We need a 400 W AC servo motor with a holding brake and a shaft encoder, about 20,000 a year. The buyers build small packing and pick-and-place machines. Many have a vertical axis that must not drop when power goes. They have the cabinet and the hole pattern already. That means a 60 mm square flange with four 5.5 mm holes on a 70 mm circle, M5 cap screws from behind, and a 50 h7 pilot 3 mm high. The shaft is 14 h6, 30 mm long, with a keyway for a 5 × 5 × 20 mm key. Motors stand side by side at 65 mm pitch, so cables leave on one side only. Keep it under 185 mm behind the mounting face and under 2.5 kg.

Ratings are 1.27 N m continuous at 3,000 rpm, 3.82 N m peak and 4,500 rpm top speed, on a metal machine plate at up to 40 °C. The 200 V three-phase amplifier gives 2.6 A continuous and 8 A for a few seconds. The shaft takes 245 N sideways, 5 mm from its tip, and 74 N along its axis; bearings should last 15,000 hours like that. Unpowered, the brake must hold rated torque. It gets 24 V, give or take 10 %, and at most 0.4 A. The amplifier has three signal pairs. It wants the magnetic pole position right after switch-on, then 2,048 pulses a turn and an index. Leads are at least 250 mm, ending in six-way and nine-way plugs of 4.14 mm pitch. Protection is IP42.

We're a motor shop: we machine housings, wind and assemble. Our winding line is a needle winder and we won't buy a second. Assembly is by hand at benches, and the encoder has to come apart without a soldering iron.

---

## What reaches the shaft

1.27 N m at 3,000 rpm (314 rad/s) is 400 W, so the rotor drives the output directly and no gearing is needed. The worst side load is 245 N at 25 mm ahead of the mounting face. With bearing centres 6.5 and 130 mm behind it, the front bearing takes 245 × 155 / 123.5 = 308 N and the rear one 63 N.

The buyer's M5 screws set the outside shape. Their heads are 8.5 mm wide and sit 35 mm off the axis. A plain 60 mm square body would block them. I keep four flats 38 mm wide and show a 59 mm round body in the corners, which leaves 35 − 29.5 − 4.25 = 1.25 mm beside each head.

## Dividing up the length

From the front: flange bracket 11.5 mm, stator frame 74.5, adapter plate 4.5, brake housing 39.5, encoder cover with gasket 34. That makes 164 mm.

| Choice | Taken | Alternative | Why it loses |
|---|---|---|---|
| Housing | Sections on spigots | One housing behind the flange | The brake would be fitted and connected blind in a body 118 mm deep |
| Stator | One-piece, 12 teeth | Separate wound teeth | Better copper fill, but needs another winding line and a joined bore |
| Brake position | Ahead of the rear bearing | Behind it | Lining dust would share a chamber with the encoder |
| Brake type | Spring-applied | Permanent-magnet | Releases only within a current window; between hot at 21.6 V and cold at 26.4 V the current swings from about 65 to 110 % |
| Encoder | Open disc on the shaft | Closed unit with own bearings | Needs a coupling and two more bearings in the 26 mm behind the bearing boss |

Four M3 × 120 screws clamp the sections. At 1,200 N each, friction at the flange joint carries about 4,800 N × 0.15 × 28 mm = 20 N m. A 70 K rise stretches them about 0.09 mm more and adds some 900 N each. The total of 2,100 N puts 420 MPa in the thread. Class 8.8 yields at 640 MPa.

## Torque from a 27 mm bore

The stack is 54 mm across and 55 mm long. Rated torque asks for a shear stress in the gap of 1.27 / (2π × 0.0135² × 0.055) = 20 kPa, and peak torque for three times that. This calls for strong magnets and a small gap: NdFeB, with 0.25 mm between the rotor's glass band and the stator.

Eight poles and twelve teeth give one short coil per tooth. They also cog 24 times a turn, every 15 degrees. Two rows of magnets set 7.5 degrees apart cancel most of it.

Each coil has 51 turns of 0.55 mm wire, with four in series per phase. I estimate 0.53 N m/A warm, so rated torque takes 2.4 A. Copper loss is 3 × 2.4² × 1.96 Ω = 34 W with the copper cold, and about 45 W at 100 °C. A 1.4 mm lane between coils stays empty for the needle; that copper is the price of the one-piece stator.

The rotor core is pressed on the shaft without a key. At the loosest fit, 0.010 mm, it holds about 60 N m.

## A shaft that stays put while the housing grows

A 6202 in front is locked both ways by a plate behind it. The bearing stands 0.15 mm proud of its seat, so the plate clamps the bearing and not the casting. The rear 6001 slides in a steel sleeve, pushed forward by a 110 N wave washer. A 74 N push on the shaft still leaves 36 N of preload, or about 26 N hot, when the housing's growth has let the washer out by 0.1 mm.

A 74 N pull adds to the washer, so the front bearing sees 0.56 × 308 + 1.75 × 184 = 494 N. With a 7.65 kN rating it lasts about 20,000 h at 3,000 rpm. Bending stress is highest at the 14.6 mm grinding relief under that bearing's rear edge: 7.4 N m, or 24 MPa. A notch factor of 3 makes it 72 MPa; C45 bears about 250 MPa in rotating bending.

## Holding with no power

Six springs give 6 × 23.2 = 139 N on a friction ring from 32 to 40 mm diameter. Two faces hold 2 × 0.35 × 139 N × 18.1 mm = 1.76 N m, and 1.51 N m if friction falls to 0.3. One face would hold 0.88 N m, which is too little.

The coil takes 0.3 A. Hot and on 21.6 V, I estimate 247 N of pull across the widest new gap of 0.15 mm. Pole face, armature, spacers, fixed plate and disc are ground or faced, because the gap is only 0.12 mm.

## 2,048 lines behind a brake

At 13.5 mm radius a line pair is 2π × 13.5 / 2,048 = 0.041 mm. A lamp parallel within 1.5 degrees smears it by 0.0065 mm across a 0.25 mm gap. Over 140 mm and 70 K the aluminium outgrows the steel shaft by 0.11 mm, so the gap falls to 0.14 mm hot. A shim picked for each motor sets it.

The disc's hub turns freely on a round stub until it is aligned to a rotor pole and locked. The base then turns up to 6 degrees each way for the last correction. Three pole tracks give the start position. A multiplexer on the main board must send them first, and then the counts, over the same three pairs; that circuit is still to be designed.

## Leads and earth

Both leads leave on top. The 7.3 mm power lead passes a gland; the 5.8 mm encoder lead passes a grommet. Phase cores are soldered to a ring-shaped board and potted with the winding. The brake and both encoder boards connect by plugs. The earth lug sits on the front of the adapter plate's web, between two cast ribs that stop it turning, and the web keeps it off the brake hub.

## Materials and processes

| Pieces | Material | Process and what it asks |
|---|---|---|
| Flange bracket, adapter plate, brake housing, cover, encoder base | A380 | Die-cast; draft, and 0.4 mm stock on turned seats |
| Stator frame | 6063-T6 | Extruded; constant section, then bored |
| Laminations | M400-50A | Progressive die; bonded by varnish |
| Insulators; liners and wedges | PA6-GF30; PET | Moulded; die-cut film, extruded T |
| Shaft; rotor core | C45; 42CrMo4 | Turned; seats ground, flats milled |
| Bearing sleeve; balance rings, disc hub | C45; brass | Turned |
| Magnet body, brake hub | Sintered steel | Pressed; straight walls along the press |
| Armature, fixed plate; bearing plate | DC01; S355 | Blanked; brake plates ground |
| Friction disc | Phenolic lining | Hot-pressed, faced |
| Bobbin, lamp holder | PBT-GF30 | Moulded |
| Gland base, nut | PA6-GF30, PA6 | Moulded, threaded |
| Seal, grommet, gasket | NBR | Moulded; gasket die-cut |
| Tie screws; brake spacers; brake springs | 23MnB4; C10C; spring steel | Headed, threads rolled; headed, ground to length; coiled |
| Boards | FR4 | Etched |

## Order at the bench

1. Bond and wind the stack, solder its ring, shrink the frame on and pot it.
2. Build and balance the rotor, then lock its front bearing in the flange.
3. Guide the stator over the rotor; fit adapter plate and brake hub.
4. Build the brake and rear bearing into their housing. Lift the brake electrically and slide the housing on, so that the disc finds its hub.
5. Tighten the tie screws, close the gland, build and align the encoder, fit the cover.

For service, four screws free the cover; the encoder then comes apart with screwdriver and hexagon key.

## Check against the brief

| Target | Verdict |
|---|---|
| Flange, pilot, shaft, M5 access | Met: 60 mm square, 5.5 mm holes on 70, pilot 50 h7 × 3, shaft 14 h6 × 30, keyway 5 × 20; 1.25 mm beside each head |
| Under 185 mm; 65 mm pitch | Met: 164 mm; 60 mm wide |
| Under 2.5 kg | Met by estimate: 2.2 kg |
| 1.27 N m continuous at 40 °C | To be tested; the heat relies on the machine plate |
| 3.82 N m at 8 A | To be tested; estimate 3.9 N m, below 8 × 0.53 = 4.2 because the iron begins to saturate |
| 4,500 rpm on 200 V | To be tested; estimate 150 V generated |
| Shaft loads, 15,000 h | Met by calculation at 3,000 rpm: about 20,000 h; running always at 4,500 rpm it would be about 13,700 h, a miss, so the buyer must keep the mean speed below about 4,000 rpm; grease life when hot is still to be worked out |
| Brake holds 1.27 N m | Met by calculation: 1.51 N m at 0.3 friction |
| Brake on 24 V ± 10 %, 0.4 A | Current met, 0.33 A cold on 26.4 V; release to be tested |
| 2,048 pulses, index, pole position | Tracks and detector are there; the main board's circuit is still to be designed, and the signal at both gaps to be tested |
| Leads and plugs | Met: about 300 mm against 250; six and nine ways at 4.14 mm |
| IP42 | To be tested |
| No soldering iron at the encoder | Met: boards and lead unplug |
| Needle winder; 20,000 a year by hand | Not shown: the needle must be tried in the 1.8 mm slot mouth and 1.4 mm lane, and bench time added up |

Weak spots still open:
- Peak torque has about 2 % in hand, on an estimate. A field calculation must confirm it, or the stack must grow; 21 mm of length is free.
- The brake has about 1 degree of backlash and only 0.08 to 0.14 mm of wear before it may fail to lift. It is for holding, not for routine stops. If power goes while a vertical axis moves, it must also catch the load; I need the buyer's load and speed to work out the drop and the wear.
- The shaft has a narrow gap and no rubbing seal, and the adapter plate's two joints close metal to metal. If drips get in, the joints need sealant and the shaft a lip seal.

design.py (build123d, millimetres) builds the pieces and their assembly, and ends with product, the parts list, where each made piece names the folder of its shop programs. Its other words: bodies: what moves as one, the first standing still; joins: how the copies of a body hold; joints: a tree, each at 0 in the pose drawn; after: joints that move first; stops: copies that meet at the end of a range; springs: their two ends; cables: drawn only; order: each copy with the way it comes from, and how far; show: about six seconds of the product at work; stands: false if it is held, hung or bolted down; mounted: what a wall, door or bench holds; carries: the load of its use; yearly: how many are made in a year; spec: the ratings, loads, sizes and flows of such a product; drives: what moves each axis; tools: tool points with their payload; tolerances: datums, sizes and fits that matter, by piece. Part 1 of 3:

FILE: design.py
"""400 W AC servo motor, 60 mm frame, with holding brake and optical encoder.

Pieces are built about the motor's axis, z, with +z toward the shaft's tip and +y up.
Sizes that end in _Z are places along that axis, from the mounting face.
"""
import functools
import math

from build123d import *


# ---- Allowances
STOCK = 0.4  # left on castings where they are machined
SKIM = 0.2  # faced off each side of the friction disc
DRAFT = 1.5  # outside of short castings
LONG_DRAFT = 0.6  # outside of brake housing and cover
CORE_DRAFT = 3  # short cores
LONG_CORE_DRAFT = 1.7  # deep cores
PIN_DRAFT = 2  # core pins
MOULD_DRAFT = 1  # plastics
CAST_FILLET, MOULD_FILLET = 0.8, 0.3
LEAD_IN = 0.4  # chamfer of bores, spigots and seats
LAND = 0.2  # flat beside a sintered chamfer
SLIP = 0.04  # play of a spigot, off its diameter
PRESS, KEYED_PRESS = 0.03, 0.022  # interference of the rotor core and of the brake hub
CORE_SEAT_BAND = [-0.002, 0.009]  # about the core's seat as drawn: 17 s6 in an H7 bore, which alone carries the torque
SHRINK_FIT = 0.08  # of the stack in the frame, which loses 0.04 of it when hot
K5 = 0.01  # interference of a bearing's journal
BOND = 0.06  # glue gap, on the diameter
DOWEL_D, DOWEL_L, DOWEL_HOLE = 2, 5, 1.98  # ISO 2338, pressed into a reamed hole
PLUG_GRIP = 0.02  # of a plug in its socket
TAP_DRILL = {2: 1.6, 2.5: 2.05, 3: 2.5}
CLEAR = {2: 2.3, 2.5: 2.9, 3: 3.4}
PITCH = {2: 0.4, 2.5: 0.45, 3: 0.5}

# ---- Body
SIDE = 60
FLAT = 38  # width of each side between the corner reliefs
BARREL_D = 59  # the round body in the corners
RIB_R, SEAM_BREAK = 1.5, 0.2
FRAME_Z, PLATE_Z, HOUSING_Z, GASKET_Z, BACK_Z = -11.5, -86, -90.5, -130, -164
FRAME_L, PLATE_L, HOUSING_L = FRAME_Z - PLATE_Z, PLATE_Z - HOUSING_Z, HOUSING_Z - GASKET_Z
RIB_PCD = 60  # one screw in each corner rib
COVER_ANGLES = [30 + 90 * k for k in range(4)]
TIE_ANGLES = [60 + 90 * k for k in range(4)]
TIE_M, TIE_L, TIE_SINK_D, TIE_SINK = 3, 120, 6, 4.5
TIE_TAP, TIE_SHANK_D, TIE_THREAD_L, TIE_SOCKET = 7.5, 2.7, 12, 1.5

# ---- Flange: 60 mm servo flange, pilot 50 h7, four M5 on a 70 circle
FLANGE_T, FLANGE_R, FLANGE_DRAFT, FLANGE_EDGE_R = 6, 4, 1, 0.5
PILOT_D, PILOT_H = 50, 3
PILOT_RING_OD, PILOT_RING_ID, PILOT_RING_DEPTH = 36, 31, 0.5  # sunk ring in the pilot's face
MOUNT_PCD, MOUNT_ANGLES, MOUNT_HOLE = 70, [45 + 90 * k for k in range(4)], 5.5
LIP_BORE, LIP_T, CLIP_ROOM_D = 15.6, 1.5, 29  # narrow gap round the shaft
SPIGOT_L, SPIGOT_ID = 3.2, 50
ORING_BORE, ORING_CORD, ORING_GROOVE_D, ORING_GROOVE_W, ORING_Z = 52, 1, 52.4, 1.3, -12.9
POCKET_ID, POCKET_Z, POCKET_RIB = 40.4, -2.5, 6.4  # cored between the screw bosses
LOCK_PCD, LOCK_ANGLES, LOCK_M, LOCK_L, LOCK_SINK_D = 42.5, [90, 210, 330], 2.5, 14, 4.8
LOCK_HOLE, RIB_CORE_D, RIB_CORE_DEPTH = 3.1, 3.6, 8  # cored holes
LOCK_OD, LOCK_ID, LOCK_T = 48, 29, 2.5  # bearing plate

# ---- Bearings 6202 and 6001
FRONT_BORE, FRONT_OD, FRONT_W, FRONT_RACE_D, FRONT_Z = 15, 35, 11, 21.4, -1
REAR_BORE, REAR_OD, REAR_W, REAR_RACE_D, REAR_Z = 12, 28, 8, 17.1, -126
FRONT_BALL, REAR_BALL, BALL_PLAY = 5.95, 4.76, 0.03
SLEEVE_OD, SLEEVE_L, SLEEVE_PRESS, SLEEVE_PLAY = 32, 10.5, 0.05, 0.04  # steel seat of the rear bearing; pressing it in takes 0.025 of the play
SLEEVE_GRADE = 6  # ISO 286, of the sleeve inside and out and of its seat, so that it stays tight when hot and the bearing slides when cold
LOCK_Z = FRONT_Z - FRONT_W
LOCK_FACE_Z = LOCK_Z + 0.15  # a bearing 0.12 under width still stands proud, so the plate clamps it
LOCK_HEAD_Z = LOCK_Z - LOCK_T + LOCK_L
WAVE_OD, WAVE_ID, WAVE_T, WAVE_H = 27.6, 22, 0.4, 1.6  # 110 N, so the rated 74 N of thrust doesn't lift the shaft off its front bearing
WAVE_BITE = 0.15  # free it is 2.7 high; it is drawn this far into each seat
CLIP_T, CLIP_GROOVE_D, CLIP_GROOVE_W = 1, 14.3, 1.1  # DIN 471 15 x 1
CLIP_LUG, CLIP_BACK, CLIP_HOLE, CLIP_LUG_W, CLIP_GAP = 3.6, 2.2, 1.7, 3.4, 3.3

# ---- Stator: 12 teeth, 51 turns each, four in series a phase, in star
STATOR_OD, STATOR_BORE, STACK_Z, SHEET_T, SHEETS = 54, 27, -20.5, 0.5, 110
STACK_L = SHEETS * SHEET_T  # stacked to this length within 0.3, with as many sheets as strip and varnish allow; 1.1 is free ahead of the winding
STACK_END_Z = STACK_Z - STACK_L
FRAME_REAR_BORE = 53  # its step stops the stack
TEETH, TOOTH_W, SLOT_MOUTH, TIP_R, SLOT_FLOOR, SLOT_R = 12, 3.8, 1.8, 14.6, 24.5, 0.5
TOOTH_STEP = 360 / TEETH
PEG_PCD, PEG_ANGLES, PEG_HOLE, PEG_D, PEG_L = 51.2, [0, 120, 240], 1.2, 1.1, 1.5  # one behind a tooth of each phase
CAP_OD, CAP_T, CAP_H, CAP_WALL_T, CAP_WALL_W, CAP_WALL_R = 52.6, 1.2, 4.7, 1.2, 6, 24.7  # end insulator
CAP_BORE, CAP_LIP_R, CAP_LIP_T, CAP_LIP_H = 27.2, 13.7, 1, 4.2
LINER_T, LINER_PROUD = 0.25, CAP_T  # polyester film
WEDGE_T, WEDGE_W, WEDGE_R = 0.5, 2.4, 14.55  # its head shuts the slot and its web parts the two phases
NEEDLE_LANE = 1.4  # stays free between two coils for the winder's needle; beside it 51 turns fill 67 % of a coil's 21.4 mm2
COIL_R0, COIL_HEADS, COIL_TOE = 14.9, (2.8, 4.2, 3.2), 0.6
WIRE_D, WIRE_HOLE, WIRE_START_R, WIRE_END_R = 0.55, 0.8, 22, 16.3
RING_OD, RING_ID, RING_T, RING_COVER = 51, 29.5, 1, 1.5  # connection ring, and the resin over its lands
RING_Z = STACK_END_Z - CAP_H
PHASE_R, PHASE_HOLE, PHASE_ANGLES = 23.4, 1.1, {"U": 165, "V": 135, "W": 45}  # seen from behind
PHASE_CORE_D, BRAKE_CORE_D = 1.5, 1.1

# ---- Rotor: 8 poles in two rows, each magnet on a flat of the core
POLES, ROTOR_D, CORE_AF, CORE_BORE, SKEW = 8, 26.2, 21, 17, 7.5
MAGNET_L, MAGNET_W, MAGNET_EDGE, BAND_T = STACK_L / 2, 8.4, 1, 0.15
BALANCE_OD, BALANCE_BORE, BALANCE_T = 25, 17.1, 3

# ---- Shaft: end 14 h6 x 30 with a keyway for a 5 x 5 x 20 key, DIN 6885
SHAFT_D, SHAFT_TIP_Z, TIP_CHAMFER = 14, 30, 0.5
KEYWAY_W, KEYWAY_DEPTH, KEYWAY_L, KEYWAY_ANGLE = 5, 3, 20, 200
JOURNAL_Z, COLLAR_D, WAIST_D, NECK_D = 2, 20, 16.9, 14.9
SEAT_CHAMFER, STOP_CHAMFER = 0.3, 0.15  # the second on the low shoulders that stop hub and rear bearing
COLLAR_Z, WAIST_Z = STACK_Z + BALANCE_T, STACK_END_Z - BALANCE_T
TAIL_D, TAIL_Z = 10, REAR_Z - REAR_W - 0.5
STUB_D, STUB_END_Z = 6, -150.5  # round, so that the code disc can be turned to the poles before it is locked
RELIEF_W, RELIEF_DEPTH = 1.1, 0.2  # run-out for the grinding wheel
CENTRE_D = 2.5  # centre holes, 60 degrees

# ---- Brake: spring applied, 24 V
SEAT_Z, BRAKE_D, BODY_L, BODY_BORE = -124.5, 51, 22, 16.5
POLE_Z = SEAT_Z + BODY_L
WINDOW_ID, WINDOW_OD, WINDOW_DEPTH, LEAD_SLOT_W = 27, 40, 18, 5
BOBBIN_T, BOBBIN_L, BOBBIN_PLAY, COIL_COVER, RESIN_SUNK = 0.9, 17.5, 0.2, 0.5, 0.2
TERMINAL_Y, TERMINAL_PITCH, TERMINAL_PIN, TERMINAL_L, TERMINAL_HOLE, TAIL_WIRE_D = 23.2, 2, 0.64, 3.5, 1, 0.4  # the coil's ends are twisted triple
BRAKE_SOCKET_W, BRAKE_SOCKET_T, BRAKE_SOCKET_H, BRAKE_SOCKET_WALL, BRAKE_PLUG_L, BRAKE_PLUG_OUT = 4.6, 3.6, 5, 0.5, 6.5, 3
BRAKE_PCD, BRAKE_ANGLES, BRAKE_M, BRAKE_TAP = 45.5, [30, 150, 270], 2.5, 8
BACK_PCD, CLOCK_ANGLE, CLOCK_HOLE, CLOCK_DEPTH = 44.5, 210, 2.2, 2.5  # three screws and a dowel hold the brake in its housing
SPRING_ANGLES = [60 * k for k in range(6)]
SPRING_OD, SPRING_WIRE, SPRING_COILS, SPRING_FREE, SPRING_L, SPRING_POCKET_D = 3.5, 0.6, 14, 19, 13, 3.8  # 6 x 23.2 N
AIR_GAP, ARMATURE_T, ARMATURE_BORE, FIXED_T = 0.12, 2.9, BODY_BORE, 1.9  # finished faces keep the gap within 0.03
LINING_T, LINING_OD, LINING_ID, LINING_RELIEF = 4, 40, 32, 0.3  # only the rim rubs
FIXED_BORE, LEAD_NOTCH_W = LINING_ID, 6.5
ARMATURE_Z = POLE_Z + AIR_GAP
LINING_Z = ARMATURE_Z + ARMATURE_T
FIXED_Z = LINING_Z + LINING_T
SPACER_OD, SPACER_ID, SPACER_L, SPACER_PLAY, NOTCH_R = 4.5, 2.7, FIXED_Z - POLE_Z, 0.1, 1.5
HUB_Z, HUB_L, HUB_BORE, HUB_SQUARE, HUB_CORNER_R, HUB_PLAY = -90.8, 7.5, 15, 22, 3, 0.1  # with the spacers, 1 degree of backlash
KEY_B, KEY_L, KEY_T1, KEY_T2 = 3, 6, 1.8, 1.4  # DIN 6885 A 3 x 3 x 6
HUB_SEAT_END_Z = HUB_Z - HUB_L - 2
KEY_Z = HUB_Z - HUB_L / 2 - 0.5

# ---- Adapter plate
PLATE_SPIGOT_L, PLATE_ID, PLATE_REAR_ID, WEB_FRONT, WEB_T, WEB_BORE = 2, 49.8, 50.8, 1.5, 2, 18.5
LEAD_WAY_W, LEAD_WAY_Y = 9.2, 13  # notch for the cores, under the gland base
EARTH_R, EARTH_ANGLE, EARTH_BOSS_D, EARTH_BOSS_H, EARTH_M = 20, 180, 6.5, 3, 3  # the lug lies on the web's front, away from the brake
LUG_D, LUG_T, LUG_L, LUG_BARREL_D, LUG_BARREL_L, LUG_ANGLE = 5.7, 0.7, 9, 3, 4.5, 60  # its seat is masked bare
LUG_RIB_L, LUG_RIB_T, LUG_RIB_H, LUG_RIB_GAP, LUG_RIB_FILLET = 4, 1.8, 2, 3.4, 0.5  # two ribs keep the lug from turning
STAR_OD, STAR_ID, STAR_T, STAR_TEETH = 6, 3.2, 0.4, 6  # DIN 6797 A 3.2

# ---- Brake housing
MOUTH_D, MOUTH_L, BRAKE_SEAT_L, BRAKE_PLAY = 54, 3, 4, 0.1
HOUSING_WEB_T, BOSS_D, BOSS_END_Z, BOSS_BORE = 3.5, 36.5, -138, 22
WAVE_Z = REAR_Z - REAR_W - WAVE_H
RIM_OD, RIM_ID, RIM_H, RIM_GAP = 53.5, 50.6, 2, 13  # lip that locates the cover
POST_W, POST_END_D = 6, 51.6  # two ribs that carry the encoder

# ---- Encoder: 2048 lines, index and three pole tracks
BASE_D, BASE_T, BASE_BORE, BASE_SPIGOT_L, CABLE_FLAT_Y = 50, 3, 13, 1.5, 19
BASE_PCD, BASE_ANGLES, BASE_M, BASE_SWING, BASE_TAP = 43.5, [0, 180], 2.5, 12, 6.5
DETECTOR_Z = BOSS_END_Z - BASE_T
DETECTOR_T, DETECTOR_W, DETECTOR_Y, DETECTOR_SCREWS = 1, 22, -9.6, [(-8.3, -19.8), (8.3, -19.8)]
DETECTOR_DOWELS, DETECTOR_DOWEL_HOLE = [(-8.6, -12.4), (8.6, -12.4)], 2.05  # the grating is bonded true to these holes, under a microscope
TRACK_R, CHIP_W, CHIP_L, CHIP_T, GRATING_W, GRATING_T = 13.5, 6, 5, 1, 4, 0.5
DISC_GAP = 0.25  # cold; 0.14 when the motor is hot
DISC_D, DISC_BORE, DISC_T, DISC_GLUE = 32, 13, 1, 0.05  # centred by its tracks and bonded on one face with elastic adhesive; its bore is clear of the hub
DISC_Z = DETECTOR_Z - DETECTOR_T - CHIP_T - GRATING_T - DISC_GAP
DISC_FLANGE_D, DISC_FLANGE_T, DISC_BOSS_D = 17, 2, 12.4
DISC_HUB_Z = DISC_Z + DISC_GLUE + DISC_FLANGE_T
SET_M, SET_L, SET_Z, SET_ANGLE = 3, 3, DISC_HUB_Z - 6, 180  # the disc is bonded with its index true to the set screw
SHIM_OD, SHIM_T = 12, 0.5  # the hub stops on it; picked in steps of 0.05 to suit the measured height of the shaft's step
STUB_Z = DISC_HUB_Z + SHIM_T
KEY_SLOT_W, KEY_SLOT_H = 2.2, 8  # a hexagon key reaches the set screw through the lamp holder
HOLDER_OD, HOLDER_WALL, HOLDER_H, HOLDER_PCD, HOLDER_LUG_D, BOARD_M = 37.4, 1.4, 11, 42, 5, 2
HOLDER_ANGLES = [45 + 90 * k for k in range(4)]
LAMP_D, LAMP_L, LAMP_RIM_D, LAMP_RIM_T, LAMP_LEGS = 4.7, 5.2, 5.4, 0.4, 2.54  # TO-46 can with a lens
LAMP_OFF, LAMP_HOLE, LAMP_BOSS_D, LAMP_BOSS_H = 0.5, 0.9, 8, 6
MAIN_Z, MAIN_T, DRIVER_NOTCH_D = DETECTOR_Z - HOLDER_H, 1.2, 8
HEADER_Y, HEADER_PINS, HEADER_PITCH, HEADER_W, HEADER_PIN, HEADER_HOLE = -21.3, 8, 1.27, 2.1, 0.4, 0.65
HEADER_SOCKET_H, HEADER_REACH, HEADER_TAIL = 4.3, 3.3, 2
SOCKET_Y, SOCKET_W, SOCKET_L, SOCKET_H, SOCKET_WAYS, SOCKET_PITCH, PLUG_OUT = 12, 14.5, 4, 4.3, 9, 1.25, 2.5  # JST GH

# ---- Cover
GASKET_GAP = 0.65
GASKET_T, GASKET_INSET = 0.8, 0.5
COVER_Z = GASKET_Z - GASKET_GAP
COVER_L = COVER_Z - BACK_Z
COVER_EDGE_R, COVER_M, WASHER_T = 1, 3, 1
RECESS_X, RECESS_Y, RECESS_DEPTH, RECESS_R, RECESS_FILLET, RECESS_EDGE_R = 11.5, 21.6, 6.5, 3, 0.6, 0.5
COVER_WALL, COVER_PLAY, COVER_SCREW_L, COVER_TAP = 2.2, 0.3, 35, 8
SCALLOP, SCALLOP_R = (13, 23.8), 4  # cores the ribs that carry no screw

# ---- Cable outlets
GLAND_Z, GLAND_BASE_L, GLAND_BASE_W, GLAND_BASE_H = -83.2, 14.4, 14, 5
GLAND_M, GLAND_PITCH, GLAND_STUB_H, GLAND_BORE, GLAND_SPIGOT_L = 11, 1, 7, 7.5, 1.5
EAR_Y, EAR_W, EAR_H, GLAND_SCREW_M = 9.3, 4.4, 3.5, 2
EAR_TAP = 5.2
EAR_Z = (PLATE_Z + HOUSING_Z) / 2
TAB_END_Z, TAB_W, TAB_T, TAB_FLOOR, TAB_SCREW_Z, RAMP_L, RAMP_H, RAMP_W = -98.7, 10, 1.6, 0.9, -95.5, 2.8, 3, 7
NUT_AF, NUT_HEX_H, NUT_H, NUT_DOME_R, NUT_OFF = 14, 5, 10.6, 2.8, 7
NUT_TOP_T, NUT_THREAD_L, SEAL_OD, SEAL_SQUEEZE = 1.5, 6, 9.8, 0.8  # the seal fills the nut and swells 0.25 into the jacket
GROMMET_L, GROMMET_H, GROMMET_FLANGE_W, GROMMET_FLANGE_T = 8, 6, 11.4, 1.2
GROMMET_W, GROMMET_HEEL_W, GROMMET_HEEL_Y, GROMMET_SQUEEZE = 8.4, 11.4, 26, 0.3  # its waist lies in the cover's notch and its heel behind it
GROMMET_GROOVES, GROMMET_GROOVE_W, GROMMET_GROOVE_D = [2.2, 4], 0.7, 7.4
POWER_D, SIGNAL_D = 7.3, 5.8
GROMMET_BORE, GROMMET_ROOM = SIGNAL_D - GROMMET_SQUEEZE, GROMMET_L - GROMMET_SQUEEZE
LABEL_L, LABEL_W, LABEL_T, LABEL_Z = 34, 28, 0.1, -40.5
PLUG_PITCH, PLUG_BODY_L, PLUG_TOWER_L, PLUG_TOWER_W, PLUG_WALL = 4.14, 12, 11, 3.6, 1  # Mini Universal Mate-N-Lok
POWER_PLUG_AT, SIGNAL_PLUG_AT = (-32, 62), (-56, 43)


def tan(degrees):
    return math.tan(math.radians(degrees))


def polar(r, angle):
    return r * math.cos(math.radians(angle)), r * math.sin(math.radians(angle))


def pattern(pcd, angles, z=0):
    return [(*polar(pcd / 2, a), z) for a in angles]


def section(corners, edge=chamfer):
    """Half section for a revolve about z. A corner is (diameter, z), or (diameter, z, size of its chamfer or fillet)."""
    with BuildSketch() as half:
        with BuildLine():
            Polyline([(c[0] / 2, c[1]) for c in corners], close=True)
        make_face()
        for d, z, size in (c for c in corners if len(c) == 3):
            edge(half.vertices().sort_by_distance((d / 2, z, 0))[0], size)
    return Plane.XZ * half.sketch


def body_outline(inset=0.0):
    """The motor's section: four flats, with the round body showing in the corner reliefs."""
    with BuildSketch() as outline:
        Rectangle(SIDE - 2 * inset, FLAT - 2 * inset)
        Rectangle(FLAT - 2 * inset, SIDE - 2 * inset)
        Circle(BARREL_D / 2 - inset)
        fillet(outline.vertices(), RIB_R)
    return outline.sketch


def drafted(sketch, z, amount, angle):
    """The sketch laid at height z and extruded along z, its sides leaning in by the draft angle (out, if that is negative)."""
    base = Plane((0, 0, z), z_dir=(0, 0, math.copysign(1, amount)))
    with BuildPart() as prism:
        extrude(Pos(0, 0, z) * sketch, amount=abs(amount), dir=base.z_dir)
        draft(prism.faces() - prism.faces().filter_by(Plane.XY), base, angle)
    return prism.part


def cast_spigot(d, face, length):
    """Half section of a spigot as cast, with stock all round and a fillet at its root. length is negative toward -z."""
    way = math.copysign(1, length)
    tip, root, land = face + length + way * STOCK, face + way * STOCK, d + 2 * STOCK + 3 * CAST_FILLET
    return section([(0, tip), (d + STOCK, tip), (d + 2 * STOCK, root, CAST_FILLET), (land, root), (land, face), (0, face)], fillet)


def lead_way(start_y, end_y):
    with BuildSketch() as way:
        with Locations((0, (start_y + end_y) / 2)):
            RectangleRounded(LEAD_WAY_W, end_y - start_y, 2)
    return way.sketch


# ================================================================ Housing
FLANGE_FRONT_CUT = [(0, PILOT_H), (PILOT_D - 0.01, PILOT_H, LEAD_IN), (PILOT_D - 0.01, 0), (1.5 * SIDE, 0)]
FLANGE_SPIGOT_CUT = [(SPIGOT_ID - 2, FRAME_Z - SPIGOT_L), (STATOR_OD - SLIP, FRAME_Z - SPIGOT_L, LEAD_IN), (STATOR_OD - SLIP, FRAME_Z), (1.25 * SIDE, FRAME_Z)]
FLANGE_BORE_CUT = [(SPIGOT_ID - 2 * CAST_FILLET, LOCK_FACE_Z), (FRONT_OD, LOCK_FACE_Z, LEAD_IN), (FRONT_OD, FRONT_Z), (CLIP_ROOM_D, FRONT_Z), (CLIP_ROOM_D, PILOT_H - LIP_T), (LIP_BORE, PILOT_H - LIP_T), (LIP_BORE, PILOT_H + 1)]


@functools.cache
def flange_casting():
    core, end = 2 * tan(CORE_DRAFT), FRAME_Z - SPIGOT_L - STOCK
    with BuildSketch() as plate:
        RectangleRounded(SIDE, SIDE, FLANGE_R)
    with BuildSketch() as pockets:
        Circle(SPIGOT_ID / 2 - CAST_FILLET - 0.1)
        Circle(POCKET_ID / 2, mode=Mode.SUBTRACT)
        with Locations(*[Rot(0, 0, a) for a in LOCK_ANGLES]):
            Rectangle(SIDE, POCKET_RIB, align=(Align.MIN, Align.CENTER), mode=Mode.SUBTRACT)
        fillet(pockets.vertices(), 1.5)
    with BuildPart() as casting:
        add(drafted(plate.sketch, STOCK, -FLANGE_T - STOCK, FLANGE_DRAFT))
        fillet(casting.faces().sort_by(Axis.Z)[0].edges(), FLANGE_EDGE_R)
        add(drafted(body_outline(), STOCK, FRAME_Z - 2 * STOCK, FLANGE_DRAFT))
        revolve(cast_spigot(PILOT_D, 0, PILOT_H), Axis.Z)
        revolve(cast_spigot(STATOR_OD, FRAME_Z, -SPIGOT_L), Axis.Z)
        revolve(section([(0, end), (SPIGOT_ID + 3 * core, end), (SPIGOT_ID, LOCK_FACE_Z - STOCK, CAST_FILLET), (FRONT_OD - STOCK, LOCK_FACE_Z - STOCK),
                         (FRONT_OD - STOCK - FRONT_W * core, FRONT_Z - STOCK, CAST_FILLET), (CLIP_ROOM_D - STOCK, FRONT_Z - STOCK),
                         (CLIP_ROOM_D - 2 * STOCK, PILOT_H - LIP_T - STOCK, CAST_FILLET), (LIP_BORE - STOCK, PILOT_H - LIP_T - STOCK), (LIP_BORE - 2 * STOCK, PILOT_H + STOCK), (0, PILOT_H + STOCK)], fillet), Axis.Z, mode=Mode.SUBTRACT)
        floor = PILOT_H - PILOT_RING_DEPTH
        revolve(section([(PILOT_RING_ID - STOCK, PILOT_H + STOCK), (PILOT_RING_ID, floor), (PILOT_RING_OD, floor), (PILOT_RING_OD + STOCK, PILOT_H + STOCK)]), Axis.Z, mode=Mode.SUBTRACT)
        for pocket in pockets.faces():
            steel = drafted(pocket, LOCK_Z - STOCK, POCKET_Z - LOCK_Z + STOCK, CORE_DRAFT).solid()
            add(steel.fillet(CAST_FILLET, steel.faces().sort_by(Axis.Z)[-1].edges()), mode=Mode.SUBTRACT)
        with Locations(*pattern(LOCK_PCD, LOCK_ANGLES, LOCK_HEAD_Z)):
            Cone(LOCK_SINK_D / 2, LOCK_SINK_D / 2 + 0.25, PILOT_H + STOCK - LOCK_HEAD_Z, align=(Align.CENTER, Align.CENTER, Align.MIN), mode=Mode.SUBTRACT)
            widening(LOCK_HOLE, LOCK_HEAD_Z - LOCK_Z + STOCK)
        with Locations(*pattern(MOUNT_PCD, MOUNT_ANGLES, STOCK)):
            widening(MOUNT_HOLE, FLANGE_T + STOCK)
        for angles, mouth in ((COVER_ANGLES, RIB_CORE_D), (TIE_ANGLES, TAP_DRILL[TIE_M])):
            with Locations(*pattern(RIB_PCD, angles, FRAME_Z - STOCK + RIB_CORE_DEPTH)):
                widening(mouth - 2 * RIB_CORE_DEPTH * tan(PIN_DRAFT), RIB_CORE_DEPTH)
    return casting.part


def widening(d, depth):
    """A cored hole that opens toward -z from the current locations."""
    Cone(d / 2 + depth * tan(PIN_DRAFT), d / 2, depth, align=(Align.CENTER, Align.CENTER, Align.MAX), mode=Mode.SUBTRACT)


def bore(d, depth):
    """A plain hole along -z from the current locations."""
    Cylinder(d / 2, depth, align=(Align.CENTER, Align.CENTER, Align.MAX), mode=Mode.SUBTRACT)


def drill_depth(m, depth):
    """How deep the tap drill's full diameter goes."""
    return depth + 2 * PITCH[m]


def tapped(m, depth):
    """A blind tapped hole along -z from the current locations, with its tap drill and the drill's point."""
    d, deep = TAP_DRILL[m], drill_depth(m, depth)
    add(Solid.revolve(section([(0, 0), (m, 0), (m, -depth), (d, -depth), (d, -deep), (0, -deep - 0.3 * d)]).face(), 360, Axis.Z), mode=Mode.SUBTRACT)


def from_behind(points):
    return [Location(p, (180, 0, 0)) for p in points]


def make_flange_bracket():
    far = FRAME_Z - 2 * SPIGOT_L
    with BuildPart() as bracket:
        add(flange_casting())
        revolve(section([*FLANGE_FRONT_CUT, (1.5 * SIDE, 2 * PILOT_H), (0, 2 * PILOT_H)]), Axis.Z, mode=Mode.SUBTRACT)
        revolve(section([*FLANGE_SPIGOT_CUT, (1.25 * SIDE, far), (SPIGOT_ID - 2, far)]), Axis.Z, mode=Mode.SUBTRACT)
        revolve(section([*FLANGE_BORE_CUT, (0, PILOT_H + 1), (0, far), (FLANGE_BORE_CUT[0][0], far)]), Axis.Z, mode=Mode.SUBTRACT)
        with BuildSketch(Plane.XY.offset(ORING_Z)):
            Circle(STATOR_OD / 2)
            Circle(ORING_GROOVE_D / 2, mode=Mode.SUBTRACT)
        extrude(amount=ORING_GROOVE_W / 2, both=True, mode=Mode.SUBTRACT)
        with Locations(*from_behind(pattern(RIB_PCD, TIE_ANGLES, FRAME_Z))):
            tapped(TIE_M, TIE_TAP)
    return bracket.part


FRAME_BORE_CUT = [(STATOR_OD + 2, 0), (STATOR_OD, 0, LEAD_IN), (STATOR_OD, STACK_END_Z - FRAME_Z), (FRAME_REAR_BORE, STACK_END_Z - FRAME_Z), (FRAME_REAR_BORE, -FRAME_L, LEAD_IN), (FRAME_REAR_BORE + 2, -FRAME_L)]


def make_stator_frame():
    with BuildPart() as frame:
        extrude(body_outline(), amount=-FRAME_L)
        with Locations(*pattern(RIB_PCD, TIE_ANGLES + COVER_ANGLES)):
            bore(CLEAR[TIE_M], FRAME_L)  # extruded voids
        revolve(section([*FRAME_BORE_CUT, (FRAME_REAR_BORE + 2, -FRAME_L - 1), (0, -FRAME_L - 1), (0, 1), (STATOR_OD + 2, 1)]), Axis.Z, mode=Mode.SUBTRACT)
        with BuildSketch(Plane.XZ.offset(-SIDE / 2)):
            with Locations((0, GLAND_Z - FRAME_Z - LEAD_WAY_W / 2)):
                SlotCenterToCenter(LEAD_WAY_W, LEAD_WAY_W, rotation=90)
        extrude(amount=SIDE / 4, mode=Mode.SUBTRACT)
    return frame.part


def spigot_cut(d, face, way):
    return [(PLATE_ID - 2, face + way * PLATE_SPIGOT_L), (d - SLIP, face + way * PLATE_SPIGOT_L, LEAD_IN), (d - SLIP, face), (1.25 * SIDE, face)]


PLATE_FRONT_CUT, PLATE_REAR_CUT = spigot_cut(FRAME_REAR_BORE, 0, 1), spigot_cut(MOUTH_D, -PLATE_L, -1)
WEB_BACK = -WEB_FRONT - WEB_T


@functools.cache
def plate_casting():
    top, end, lean = PLATE_SPIGOT_L + STOCK, -PLATE_L - PLATE_SPIGOT_L - STOCK, 0.6
    with BuildSketch() as ribs:
        with Locations(Pos(*polar(EARTH_R, EARTH_ANGLE)) * Rot(0, 0, LUG_ANGLE) * Pos(LUG_L - LUG_RIB_L / 2, 0)):
            with GridLocations(0, LUG_RIB_GAP + LUG_RIB_T, 1, 2):
                SlotOverall(LUG_RIB_L, LUG_RIB_T)
    with BuildPart() as casting:
        add(drafted(body_outline(), STOCK, -PLATE_L - 2 * STOCK, DRAFT))
        revolve(cast_spigot(FRAME_REAR_BORE, 0, PLATE_SPIGOT_L), Axis.Z)
        revolve(cast_spigot(MOUTH_D, -PLATE_L, -PLATE_SPIGOT_L), Axis.Z)
        revolve(section([(0, top), (PLATE_ID + lean, top), (PLATE_ID, -WEB_FRONT, CAST_FILLET), (WEB_BORE + lean / 2, -WEB_FRONT), (WEB_BORE, WEB_BACK),
                         (PLATE_REAR_ID, WEB_BACK, CAST_FILLET), (PLATE_REAR_ID + lean, end), (0, end)], fillet), Axis.Z, mode=Mode.SUBTRACT)
        with Locations((*polar(EARTH_R, EARTH_ANGLE), WEB_BACK)):
            Cone(EARTH_BOSS_D / 2 - lean / 2, EARTH_BOSS_D / 2, EARTH_BOSS_H, align=(Align.CENTER, Align.CENTER, Align.MAX))
        for rib in ribs.faces():
            add(drafted(rib, -WEB_FRONT, LUG_RIB_H, 2 * CORE_DRAFT))
            fillet(casting.edges(Select.LAST).group_by(Axis.Z)[0], LUG_RIB_FILLET)
        for way in (1, -1):
            add(drafted(lead_way(LEAD_WAY_Y, SIDE), STOCK, way * 2 * PLATE_L, -CORE_DRAFT), mode=Mode.SUBTRACT)
    return casting.part


def from_above(points):
    """Places on the top face, for (across, along)."""
    return [Location((x, SIDE / 2, z), (-90, 0, 0)) for x, z in points]


def make_adapter_plate():
    with BuildPart() as plate:
        add(plate_casting())
        for cut, far in ((PLATE_FRONT_CUT, PLATE_L), (PLATE_REAR_CUT, -2 * PLATE_L)):
            revolve(section([*cut, (cut[-1][0], far), (cut[0][0], far)]), Axis.Z, mode=Mode.SUBTRACT)
        on_rim = lambda edge: Vector(edge.center().X, edge.center().Y).length > BARREL_D / 2 - 1 and abs(edge.center().X) + abs(edge.center().Y - SIDE / 2) > LEAD_WAY_W
        chamfer([e for z in (0, -PLATE_L) for e in plate.edges().filter_by(Plane.XY).filter_by_position(Axis.Z, z - 0.01, z + 0.01) if on_rim(e)], SEAM_BREAK)
        with Locations(*pattern(RIB_PCD, TIE_ANGLES)):
            bore(CLEAR[TIE_M], PLATE_L)
        with Locations((*polar(EARTH_R, EARTH_ANGLE), -WEB_FRONT)):
            bore(EARTH_M, EARTH_BOSS_H + WEB_T)
        with Locations(*from_above([(x, EAR_Z - PLATE_Z) for x in (-EAR_Y, EAR_Y)])):
            tapped(GLAND_SCREW_M, EAR_TAP)
    return plate.part


SEAT, BOSS_END = SEAT_Z - HOUSING_Z, BOSS_END_Z - HOUSING_Z
WEB_END = SEAT - HOUSING_WEB_T
HOUSING_MOUTH_CUT = [(1.25 * SIDE, 0), (MOUTH_D, 0, LEAD_IN), (MOUTH_D, -MOUTH_L), (BRAKE_D, -MOUTH_L)]
HOUSING_SEAT_CUT = [(BRAKE_D + 0.6, SEAT + BRAKE_SEAT_L), (BRAKE_D + BRAKE_PLAY, SEAT + BRAKE_SEAT_L - 0.6), (BRAKE_D + BRAKE_PLAY, SEAT), (SLEEVE_OD, SEAT, LEAD_IN), (SLEEVE_OD, WAVE_Z - HOUSING_Z),
                    (BOSS_BORE, WAVE_Z - HOUSING_Z), (BOSS_BORE, BOSS_END - 1)]
HOUSING_REAR_CUT = [(0, BOSS_END), (RIM_OD, BOSS_END), (RIM_OD, -HOUSING_L), (1.25 * SIDE, -HOUSING_L)]


@functools.cache
def housing_casting():
    face, end, core, long_core = -HOUSING_L - STOCK, BOSS_END - STOCK, 2 * tan(CORE_DRAFT), 2 * tan(LONG_CORE_DRAFT)
    ledge, floor, mouth, boss_root = SEAT + BRAKE_SEAT_L, WAVE_Z - HOUSING_Z + STOCK, MOUTH_D - 1.5 * STOCK, BOSS_D + (WEB_END - end) * core
    with BuildSketch() as posts:
        Rectangle(SIDE, POST_W)
        Circle(POST_END_D / 2, mode=Mode.INTERSECT)
    with BuildSketch() as gap:  # for the grommet's heel
        with Locations((0, RIM_OD / 2 - 1)):
            Rectangle(RIM_GAP, RIM_GAP / 2 - 1)
    with BuildPart() as casting:
        add(drafted(body_outline(), STOCK, face - STOCK, LONG_DRAFT))
        revolve(cast_spigot(RIM_OD, -HOUSING_L, STOCK - RIM_H), Axis.Z)
        revolve(section([(0, WEB_END), (boss_root, WEB_END), (BOSS_D, end), (0, end)]), Axis.Z)
        revolve(section([(RIM_ID + (WEB_END - end) * core, end), (RIM_ID, WEB_END, CAST_FILLET), (boss_root, WEB_END, CAST_FILLET), (BOSS_D, end)], fillet), Axis.Z, mode=Mode.SUBTRACT)
        add(drafted(posts.sketch, end, WEB_END - end + 1, -CORE_DRAFT))
        add(drafted(gap.sketch, face + STOCK, -RIM_H, -2 * CORE_DRAFT), mode=Mode.SUBTRACT)
        revolve(section([(0, STOCK), (mouth, STOCK), (mouth + ledge * long_core, ledge), (BRAKE_D - STOCK, ledge - 0.3), (BRAKE_D - STOCK - BRAKE_SEAT_L * core, SEAT + STOCK, CAST_FILLET),
                         (SLEEVE_OD - STOCK, SEAT + STOCK), (SLEEVE_OD - STOCK - (SEAT - floor) * core, floor, CAST_FILLET), (BOSS_BORE - STOCK, floor), (BOSS_BORE - 2 * STOCK, end), (0, end)], fillet), Axis.Z, mode=Mode.SUBTRACT)
    return casting.part


def make_brake_housing():
    with BuildPart() as housing:
        add(housing_casting())
        revolve(section([*HOUSING_MOUTH_CUT, (BRAKE_D, 1), (1.25 * SIDE, 1)]), Axis.Z, mode=Mode.SUBTRACT)
        revolve(section([*HOUSING_SEAT_CUT, (0, BOSS_END - 1), (0, HOUSING_SEAT_CUT[0][1])]), Axis.Z, mode=Mode.SUBTRACT)
        revolve(section([*HOUSING_REAR_CUT, (1.25 * SIDE, BOSS_END - 1), (0, BOSS_END - 1)]), Axis.Z, mode=Mode.SUBTRACT)
        with Locations(*from_behind(pattern(RIB_PCD, TIE_ANGLES, -HOUSING_L))):
            bore(CLEAR[TIE_M], HOUSING_L)
            bore(TIE_SINK_D, TIE_SINK)
        with Locations(*from_behind(pattern(RIB_PCD, COVER_ANGLES, -HOUSING_L))):
            tapped(COVER_M, COVER_TAP)
        with Locations(*pattern(BACK_PCD, BRAKE_ANGLES, SEAT)):
            bore(CLEAR[BRAKE_M], HOUSING_WEB_T)
        with Locations(*pattern(BACK_PCD, [CLOCK_ANGLE], SEAT)):
            bore(DOWEL_HOLE, HOUSING_WEB_T)
        with Locations(*from_behind(pattern(BASE_PCD, BASE_ANGLES, BOSS_END))):
            tapped(BASE_M, BASE_TAP)
        with Locations(*from_above([(0, TAB_SCREW_Z - HOUSING_Z)])):
            bore(GLAND_SCREW_M, SIDE / 10)
    return housing.part


def make_bearing_sleeve():
    return ring(SLEEVE_OD + SLEEVE_PRESS, REAR_OD + SLEEVE_PLAY, SLEEVE_L, LEAD_IN, LEAD_IN)


def recess(angle, grown=0.0):
    """Room for one cover screw's head, open to the rib's two outer faces."""
    with BuildSketch() as room:
        with Locations(Rot(0, 0, angle - COVER_ANGLES[1]) * Pos(grown - RECESS_X, RECESS_Y - grown)):
            RectangleRounded(SIDE / 3, SIDE / 3, RECESS_R + grown, align=(Align.MAX, Align.MIN))
    return room.sketch


RECESS_FLOOR = RECESS_DEPTH - COVER_L


@functools.cache
def cover_skin():
    with BuildPart() as skin:
        add(drafted(body_outline(), 0, -COVER_L, LONG_DRAFT))
        fillet(skin.faces().sort_by(Axis.Z)[0].edges(), COVER_EDGE_R)
        for a in COVER_ANGLES:
            steel = drafted(recess(a), RECESS_FLOOR, -RECESS_DEPTH - 1, -DRAFT).solid()
            add(steel.fillet(RECESS_FILLET, steel.faces().sort_by(Axis.Z)[-1].edges()), mode=Mode.SUBTRACT)
            fillet(skin.edges(Select.NEW), RECESS_EDGE_R)
    return skin.part


@functools.cache
def cover_casting():
    with BuildSketch() as mouth:
        Circle((RIM_OD + COVER_PLAY) / 2)
        with Locations(*[Rot(0, 0, 90 * k) * Pos(*SCALLOP) for k in range(4)]):
            Circle(SCALLOP_R)
        fillet(mouth.vertices(), 2)
    with BuildSketch() as notch:
        with Locations((0, SIDE / 2)):
            Rectangle(GROMMET_W - GROMMET_SQUEEZE / 2, SIDE / 4)
    with BuildPart() as room:
        add(drafted(mouth.sketch, 0, COVER_WALL - COVER_L, LONG_CORE_DRAFT))
        fillet(room.faces().sort_by(Axis.Z)[0].edges(), CAST_FILLET)
        for a in COVER_ANGLES:
            add(drafted(recess(a, COVER_WALL), RECESS_FLOOR + COVER_WALL, -COVER_L / 3, -CORE_DRAFT), mode=Mode.SUBTRACT)
    with BuildPart() as casting:
        add(cover_skin())
        add(room.part, mode=Mode.SUBTRACT)
        add(drafted(notch.sketch, 0, -GROMMET_ROOM, DRAFT), mode=Mode.SUBTRACT)
    return casting.part


def make_encoder_cover():
    with BuildPart() as cover:
        add(cover_casting())
        with Locations(*pattern(RIB_PCD, COVER_ANGLES)):
            bore(CLEAR[COVER_M], COVER_L)
    return cover.part


def make_cover_gasket():
    with BuildPart() as gasket:
        with BuildSketch():
            add(body_outline(GASKET_INSET))
            Circle((RIM_OD + COVER_PLAY) / 2, mode=Mode.SUBTRACT)
            with Locations(*pattern(RIB_PCD, COVER_ANGLES)):
                Circle(CLEAR[COVER_M] / 2, mode=Mode.SUBTRACT)
        extrude(amount=-GASKET_T)
    return gasket.part


def make_bearing_plate():
    with BuildPart() as plate:
        with BuildSketch():
            Circle(LOCK_OD / 2)
            Circle(LOCK_ID / 2, mode=Mode.SUBTRACT)
        extrude(amount=LOCK_T)
        with Locations(*pattern(LOCK_PCD, LOCK_ANGLES, LOCK_T)):
            bore(LOCK_M, LOCK_T)
    return plate.part


# ================================================================ Stator
HALF_STEP = TOOTH_STEP / 2


def beside_tooth(along, across):
    """A place along and across the tooth at +15 degrees, as seen from the slot on +x."""
    p = Vector(along, -across).rotate(Axis.Z, HALF_STEP)
    return p.X, p.Y


def tooth_reach(floor, across):
    """How far along a tooth the slot's floor lies, that far off the tooth's middle."""
    return floor / math.cos(math.radians(HALF_STEP)) - across * tan(HALF_STEP)


def slot_corners():
    """One slot between the teeth at -15 and +15 degrees: from its mouth, across its floor, and back."""
    side = [(STATOR_BORE / 2 - 1, SLOT_MOUTH / 2), (STATOR_BORE / 2 + 0.7, SLOT_MOUTH / 2),
            *[(*beside_tooth(along, TOOTH_W / 2), SLOT_R) for along in (TIP_R, tooth_reach(SLOT_FLOOR, TOOTH_W / 2))]]
    return [*side, *[(c[0], -c[1], *c[2:]) for c in side[::-1]]]


def lamination_outline(od, bore_d):
    with BuildSketch() as slot:
        Polygon(*[c[:2] for c in slot_corners()][::-1], align=None)
        fillet([v for v in slot.vertices() if abs(v.Y) > SLOT_MOUTH], SLOT_R)
    with BuildSketch() as sheet:
        Circle(od / 2)
        Circle(bore_d / 2, mode=Mode.SUBTRACT)
        with PolarLocations(0, TEETH, HALF_STEP):
            add(slot.sketch, mode=Mode.SUBTRACT)
    return sheet.sketch


def make_lamination():
    with BuildPart() as lamination:
        extrude(lamination_outline(STATOR_OD + SHRINK_FIT, STATOR_BORE), amount=SHEET_T)
        with Locations(*pattern(PEG_PCD, PEG_ANGLES, SHEET_T)):
            bore(PEG_HOLE, SHEET_T)
    return lamination.part


LINER_L = STACK_L + 2 * LINER_PROUD


def liner_corners():
    """The liner's outer face, which lies on the slot's walls and turns in under both tooth tips."""
    return [c[:2] for c in slot_corners()[1:-1]]


def make_slot_liner():
    with BuildPart() as liner:
        with BuildSketch():
            with BuildLine():
                FilletPolyline(liner_corners(), radius=SLOT_R)
                offset(amount=LINER_T, side=Side.RIGHT, kind=Kind.INTERSECTION)
            make_face()
        extrude(amount=LINER_L)
    return liner.part


def wedge_corners():
    back, floor = WEDGE_R + WEDGE_T, SLOT_FLOOR - LINER_T
    side = [(WEDGE_R, SLOT_MOUTH / 2), (WEDGE_R + WEDGE_T / 3, WEDGE_W / 2), (back, WEDGE_W / 2), (back, WEDGE_T / 2), (floor, WEDGE_T / 2)]
    return [*[(x, -y) for x, y in side], *side[::-1]]


def make_slot_wedge():
    with BuildPart() as wedge:
        with BuildSketch():
            Polygon(*wedge_corners(), align=None)
        extrude(amount=LINER_L)
    return wedge.part


def make_end_insulator():
    with BuildPart() as cap:
        extrude(lamination_outline(CAP_OD, CAP_BORE), amount=CAP_T)
        with BuildSketch(Plane.XY.offset(CAP_T)):
            with PolarLocations(CAP_WALL_R + CAP_WALL_T / 2, TEETH):
                Rectangle(CAP_WALL_T, CAP_WALL_W)
        extrude(amount=CAP_H - CAP_T, taper=MOULD_DRAFT)
        with BuildSketch(Plane.XY.offset(CAP_T)):
            with PolarLocations(CAP_LIP_R + CAP_LIP_T / 2, TEETH):
                Rectangle(CAP_LIP_T, TOOTH_W)
        extrude(amount=CAP_LIP_H - CAP_T, taper=MOULD_DRAFT)
        with Locations(*pattern(PEG_PCD, PEG_ANGLES)):
            Cone(PEG_D / 2 - 0.1, PEG_D / 2, PEG_L, align=(Align.CENTER, Align.CENTER, Align.MAX))
    return cap.part


def coil_envelope():
    """The outside of the winding round the tooth on +x, about the stack's middle, with both ends led to the connection ring."""
    floor, toe = SLOT_FLOOR - LINER_T, TOOTH_W / 2 + LINER_T + COIL_TOE
    shoulder = Vector(floor, -NEEDLE_LANE / 2).rotate(Axis.Z, HALF_STEP)
    rows = [(COIL_R0, shoulder.Y - (shoulder.X - COIL_R0) * tan(HALF_STEP)), (shoulder.X, shoulder.Y), (tooth_reach(floor, toe), toe)]
    with BuildPart() as envelope:
        for (r, half), head in zip(rows, COIL_HEADS):
            with BuildSketch(Plane.YZ.offset(r)):
                RectangleRounded(2 * half, STACK_L + 2 * head, head - CAP_T)
        loft(ruled=True)
        with Locations(*[(r, 0, -STACK_L / 2 - 2 * CAP_T) for r in (WIRE_START_R, WIRE_END_R)]):
            Cylinder(WIRE_D / 2, CAP_H + RING_T - 2 * CAP_T + 0.5, align=(Align.CENTER, Align.CENTER, Align.MAX))
    return envelope.part


def make_stator_coil():
    with BuildPart() as coil:
        add(coil_envelope())
        with BuildSketch(Plane.YZ):
            Rectangle(TOOTH_W + 2 * LINER_T, STACK_L + 2 * CAP_T)
        extrude(amount=STATOR_OD / 2, mode=Mode.SUBTRACT)
    return coil.part


def phase_pad(phase):
    return polar(PHASE_R, 180 - PHASE_ANGLES[phase])


def make_winding_resin():
    """Poured under vacuum round a mandrel in the bore. It fills the slots, and buries the winding, the connection ring and the ends of the phase cores."""
    end = STACK_L / 2
    lands = -end - CAP_H - RING_T
    with BuildPart() as resin:
        revolve(section([(CAP_BORE, end + CAP_H), (STATOR_OD, end + CAP_H), (STATOR_OD, end), (CAP_OD, end), (CAP_OD, -end), (FRAME_REAR_BORE, -end),
                         (FRAME_REAR_BORE, lands - RING_COVER), (CAP_BORE, lands - RING_COVER)]), Axis.Z)
        add(Pos(0, 0, lands) * ring(RING_OD, RING_ID, RING_T), mode=Mode.SUBTRACT)
        with Locations(*[(*phase_pad(phase), lands) for phase in PHASE_ANGLES]):
            bore(PHASE_CORE_D, RING_COVER)
        with PolarLocations(0, TEETH):
            add(coil_envelope(), mode=Mode.SUBTRACT)
        extrude(lamination_outline(STATOR_OD, STATOR_BORE), amount=end, both=True, mode=Mode.SUBTRACT)
        with Locations(Pos(0, 0, end), Pos(0, 0, -end) * OVERTURNED):
            add(make_end_insulator(), mode=Mode.SUBTRACT)
        for strip in (make_slot_liner(), make_slot_wedge()):
            with PolarLocations(0, TEETH, HALF_STEP):
                add(Pos(0, 0, -LINER_L / 2) * strip, mode=Mode.SUBTRACT)
    return resin.part


def make_connection_ring():
    with BuildPart() as ring:
        with BuildSketch():
            Circle(RING_OD / 2)
            Circle(RING_ID / 2, mode=Mode.SUBTRACT)
            for r in (WIRE_START_R, WIRE_END_R):
                with PolarLocations(r, TEETH):
                    Circle(WIRE_HOLE / 2, mode=Mode.SUBTRACT)
            with Locations(*pattern(2 * PHASE_R, PHASE_ANGLES.values())):
                Circle(PHASE_HOLE / 2, mode=Mode.SUBTRACT)
        extrude(amount=RING_T)
    return ring.part

# ================================================================ Rotor
# Diameter, front end, rear end; ground where a fit is named
SHAFT_STEPS = [(SHAFT_D - 0.005, SHAFT_TIP_Z, JOURNAL_Z), (FRONT_BORE + K5, JOURNAL_Z, LOCK_Z), (COLLAR_D, LOCK_Z, COLLAR_Z), (CORE_BORE + PRESS, COLLAR_Z, WAIST_Z), (WAIST_D, WAIST_Z, HUB_Z),
               (HUB_BORE + KEYED_PRESS, HUB_Z, HUB_SEAT_END_Z), (NECK_D, HUB_SEAT_END_Z, REAR_Z), (REAR_BORE + K5, REAR_Z, TAIL_Z), (TAIL_D, TAIL_Z, STUB_Z), (STUB_D - 0.01, STUB_Z, STUB_END_Z)]
# Diameter, front edge
SHAFT_GROOVES = [(CLIP_GROOVE_D, FRONT_Z + CLIP_GROOVE_W), (FRONT_BORE - 2 * RELIEF_DEPTH, LOCK_Z + RELIEF_W), (CORE_BORE - 2 * RELIEF_DEPTH, COLLAR_Z),
                 (REAR_BORE - 2 * RELIEF_DEPTH, REAR_Z), (STUB_D - 2 * RELIEF_DEPTH, STUB_Z)]
CENTRE_DEPTH = CENTRE_D / 2 / tan(30)


def shaft_corners():
    """Two corners a step. A shoulder has a chamfer; a step too low to be a shoulder is a 30 degree lead-in."""
    corners = []
    for k, (d, front, rear) in enumerate(SHAFT_STEPS):
        before, after = (SHAFT_STEPS[n][0] if 0 <= n < len(SHAFT_STEPS) else 0 for n in (k - 1, k + 1))
        for z, rise, inward in ((front, (d - before) / 2, -1), (rear, (d - after) / 2, 1)):
            if rise > 0.6:
                corners.append((d, z, TIP_CHAMFER if z == SHAFT_TIP_Z else STOP_CHAMFER if d in (WAIST_D, NECK_D) else SEAT_CHAMFER))
            else:
                corners.append((d, z + inward * max(rise, 0) / tan(30)))
    return corners


def make_shaft():
    with BuildPart() as shaft:
        revolve(section([(0, SHAFT_TIP_Z - CENTRE_DEPTH), (CENTRE_D, SHAFT_TIP_Z), *shaft_corners(), (CENTRE_D, STUB_END_Z), (0, STUB_END_Z + CENTRE_DEPTH)]), Axis.Z)
        for d, z in SHAFT_GROOVES:
            with BuildSketch(Plane.XY.offset(z)):
                Circle(COLLAR_D / 2)
                Circle(d / 2, mode=Mode.SUBTRACT)
            extrude(amount=-RELIEF_W, mode=Mode.SUBTRACT)
        with BuildSketch(Plane.YZ.offset(SHAFT_D / 2 - KEYWAY_DEPTH)):
            with Locations((0, SHAFT_TIP_Z)):
                SlotCenterToCenter(2 * KEYWAY_L, KEYWAY_W, rotation=90)
        extrude(amount=SHAFT_D, mode=Mode.SUBTRACT)
        with BuildSketch(Plane.YZ.offset(HUB_BORE / 2 - KEY_T1)):
            with Locations((0, KEY_Z)):
                SlotOverall(KEY_L, KEY_B, rotation=90)
        extrude(amount=KEY_B, mode=Mode.SUBTRACT)
    return shaft.part


def sleeve(od, bore_d, length, inner=0.0, outer=0.0):
    """Half section of a plain ring from z = 0 up, with chamfers in the bore and outside."""
    corner = lambda d, z, c: (d, z, c) if c else (d, z)
    return section([corner(bore_d, 0, inner), corner(od, 0, outer), corner(od, length, outer), corner(bore_d, length, inner)])


def ring(od, bore_d, length, inner=0.0, outer=0.0):
    with BuildPart() as part:
        revolve(sleeve(od, bore_d, length, inner, outer), Axis.Z)
    return part.part


def make_rotor_core():
    """Two octagons, one turned by the skew: their flats set the magnets' pitch."""
    with BuildPart() as core:
        for row in (0, 1):
            with BuildSketch(Plane.XY.offset(row * MAGNET_L)):
                RegularPolygon(CORE_AF / 2, POLES, major_radius=False, rotation=180 / POLES + row * SKEW)
            extrude(amount=MAGNET_L)
        with Locations((0, 0, STACK_L)):
            bore(CORE_BORE, STACK_L)
        chamfer(core.edges().filter_by(GeomType.CIRCLE), LEAD_IN)
    return core.part


def make_balance_ring():
    return ring(BALANCE_OD, BALANCE_BORE, BALANCE_T, 0.3, 0.2)


def make_magnet():
    seat = (CORE_AF + BOND) / 2
    with BuildPart() as magnet:
        with BuildSketch():
            with BuildLine():
                back = Line((seat, -MAGNET_W / 2), (seat, MAGNET_W / 2))
                crown = ThreePointArc(back @ 0 + (MAGNET_EDGE, 0), (ROTOR_D / 2, 0), back @ 1 + (MAGNET_EDGE, 0))
                Line(back @ 0, crown @ 0)
                Line(back @ 1, crown @ 1)
            make_face()
        extrude(amount=MAGNET_L, dir=(0, 0, 1))
    return magnet.part


def make_rotor_band():
    return ring(ROTOR_D + 2 * BAND_T, ROTOR_D, STACK_L)


def inner_ring(bore_d, race_d, od, width, ball):
    with BuildPart() as race:
        add(ring(race_d, bore_d, width, 0.3))
        with Locations((0, 0, width / 2)):
            Torus((bore_d + od) / 4, ball / 2 + BALL_PLAY, mode=Mode.SUBTRACT)
    return race.part


def outer_ring(bore_d, race_d, od, width, ball):
    with BuildPart() as race:
        add(ring(od, race_d + 0.5, width, 0, 0.3))
        with Locations((0, 0, width / 2)):
            Torus((bore_d + od) / 4, ball / 2)
    return race.part


FRONT_BEARING, REAR_BEARING = (FRONT_BORE, FRONT_RACE_D, FRONT_OD, FRONT_W, FRONT_BALL), (REAR_BORE, REAR_RACE_D, REAR_OD, REAR_W, REAR_BALL)


def make_front_inner_ring():
    return inner_ring(*FRONT_BEARING)


def make_front_outer_ring():
    return outer_ring(*FRONT_BEARING)


def make_rear_inner_ring():
    return inner_ring(*REAR_BEARING)


def make_rear_outer_ring():
    return outer_ring(*REAR_BEARING)


def make_circlip():
    inner, across = CLIP_GROOVE_D / 2, (CLIP_GAP + CLIP_LUG_W) / 2
    down = math.sqrt((inner + CLIP_LUG - CLIP_HOLE) ** 2 - across**2)
    with BuildPart() as clip:
        with BuildSketch() as flat:
            with Locations((0, 0.2 * CLIP_BACK)):
                Circle(inner + 0.8 * CLIP_BACK)
            with Locations((-across, -0.6 * inner), (across, -0.6 * inner)):
                Rectangle(CLIP_LUG_W, inner + CLIP_LUG, align=(Align.CENTER, Align.MAX))
            Circle(inner + CLIP_LUG, mode=Mode.INTERSECT)
            Circle(inner, mode=Mode.SUBTRACT)
            Rectangle(CLIP_GAP, inner + 2 * CLIP_LUG, align=(Align.CENTER, Align.MAX), mode=Mode.SUBTRACT)
            fillet(flat.vertices(), 0.15 * CLIP_BACK)
            with Locations((-across, -down), (across, -down)):
                Circle(CLIP_HOLE / 2, mode=Mode.SUBTRACT)
        extrude(amount=CLIP_T)
    return clip.part


def make_wave_washer():
    wave = (WAVE_H - WAVE_T) / 2 + WAVE_BITE
    rims = [Edge.make_spline([(*polar(d / 2, a), wave + wave * math.cos(math.radians(3 * a))) for a in range(0, 360, 10)], periodic=True) for d in (WAVE_ID, WAVE_OD)]
    with BuildPart() as washer:
        extrude(Face.make_surface_from_curves(*rims), amount=WAVE_T, dir=(0, 0, 1))
    return washer.part


def make_o_ring():
    with BuildPart() as seal:
        Torus((ORING_GROOVE_D + ORING_CORD) / 2 - 0.1, ORING_CORD / 2)
    return seal.part


# ================================================================ Brake
def coil_window():
    """The coil's pocket and the slot for its leads."""
    with BuildSketch() as window:
        Circle(WINDOW_OD / 2)
        Rectangle(LEAD_SLOT_W, BRAKE_D, align=(Align.CENTER, Align.MIN))
        Circle(WINDOW_ID / 2, mode=Mode.SUBTRACT)
    return window.sketch


SPRING_POCKET = SPRING_L - AIR_GAP


def body_compact(length):
    """As pressed. The chamfer ends in a land, which spares the punch a feather edge."""
    with BuildPart() as body:
        revolve(section([(BODY_BORE, 0), (BRAKE_D - 2 * LAND - 3 * LEAD_IN, 0), (BRAKE_D - 2 * LAND, LEAD_IN), (BRAKE_D, LEAD_IN), (BRAKE_D, length), (BODY_BORE, length)]), Axis.Z)
        extrude(Pos(0, 0, BODY_L - WINDOW_DEPTH) * coil_window(), amount=length, mode=Mode.SUBTRACT)
    return body.part


def make_magnet_body():
    with BuildPart() as body:
        add(body_compact(BODY_L))
        with Locations(*pattern(BRAKE_PCD, SPRING_ANGLES, BODY_L)):
            bore(SPRING_POCKET_D, SPRING_POCKET)
        with Locations(*pattern(BRAKE_PCD, BRAKE_ANGLES, BODY_L)):
            tapped(BRAKE_M, BRAKE_TAP)
        with Locations(*from_behind(pattern(BACK_PCD, BRAKE_ANGLES))):
            tapped(BRAKE_M, BRAKE_TAP)
        with Locations(*from_behind(pattern(BACK_PCD, [CLOCK_ANGLE]))):
            bore(CLOCK_HOLE, CLOCK_DEPTH)
    return body.part


BOBBIN_ID, BOBBIN_OD, WINDING_OD = WINDOW_ID + BOBBIN_PLAY, WINDOW_OD - 2 * BOBBIN_PLAY, WINDOW_OD - 2 * COIL_COVER
TERMINALS, TONGUE_END_Y = [(-TERMINAL_PITCH / 2, TERMINAL_Y), (TERMINAL_PITCH / 2, TERMINAL_Y)], TERMINAL_Y + BRAKE_SOCKET_T / 2
BOBBIN_LEAN = 1.2 * BOBBIN_L * tan(MOULD_DRAFT)
BARREL_OD, CHEEK_ROOT = BOBBIN_ID + BOBBIN_LEAN + 2 * BOBBIN_T, BOBBIN_T + 0.2


def winding_room():
    """Between the cheeks, which are thickest where the mould's two slides meet."""
    reach, thin = BOBBIN_OD / 2 + 1, BOBBIN_T
    with BuildPart() as room:
        with BuildSketch(Plane.XZ):
            Polygon((-reach, thin), (0, CHEEK_ROOT), (reach, thin), (reach, BOBBIN_L - thin), (0, BOBBIN_L - CHEEK_ROOT), (-reach, BOBBIN_L - thin), align=None)
        extrude(amount=reach, both=True)
        Cylinder(BARREL_OD / 2, BOBBIN_L, align=(Align.CENTER, Align.CENTER, Align.MIN), mode=Mode.SUBTRACT)
        fillet(room.edges().filter_by(GeomType.ELLIPSE), MOULD_FILLET)
    return room.part
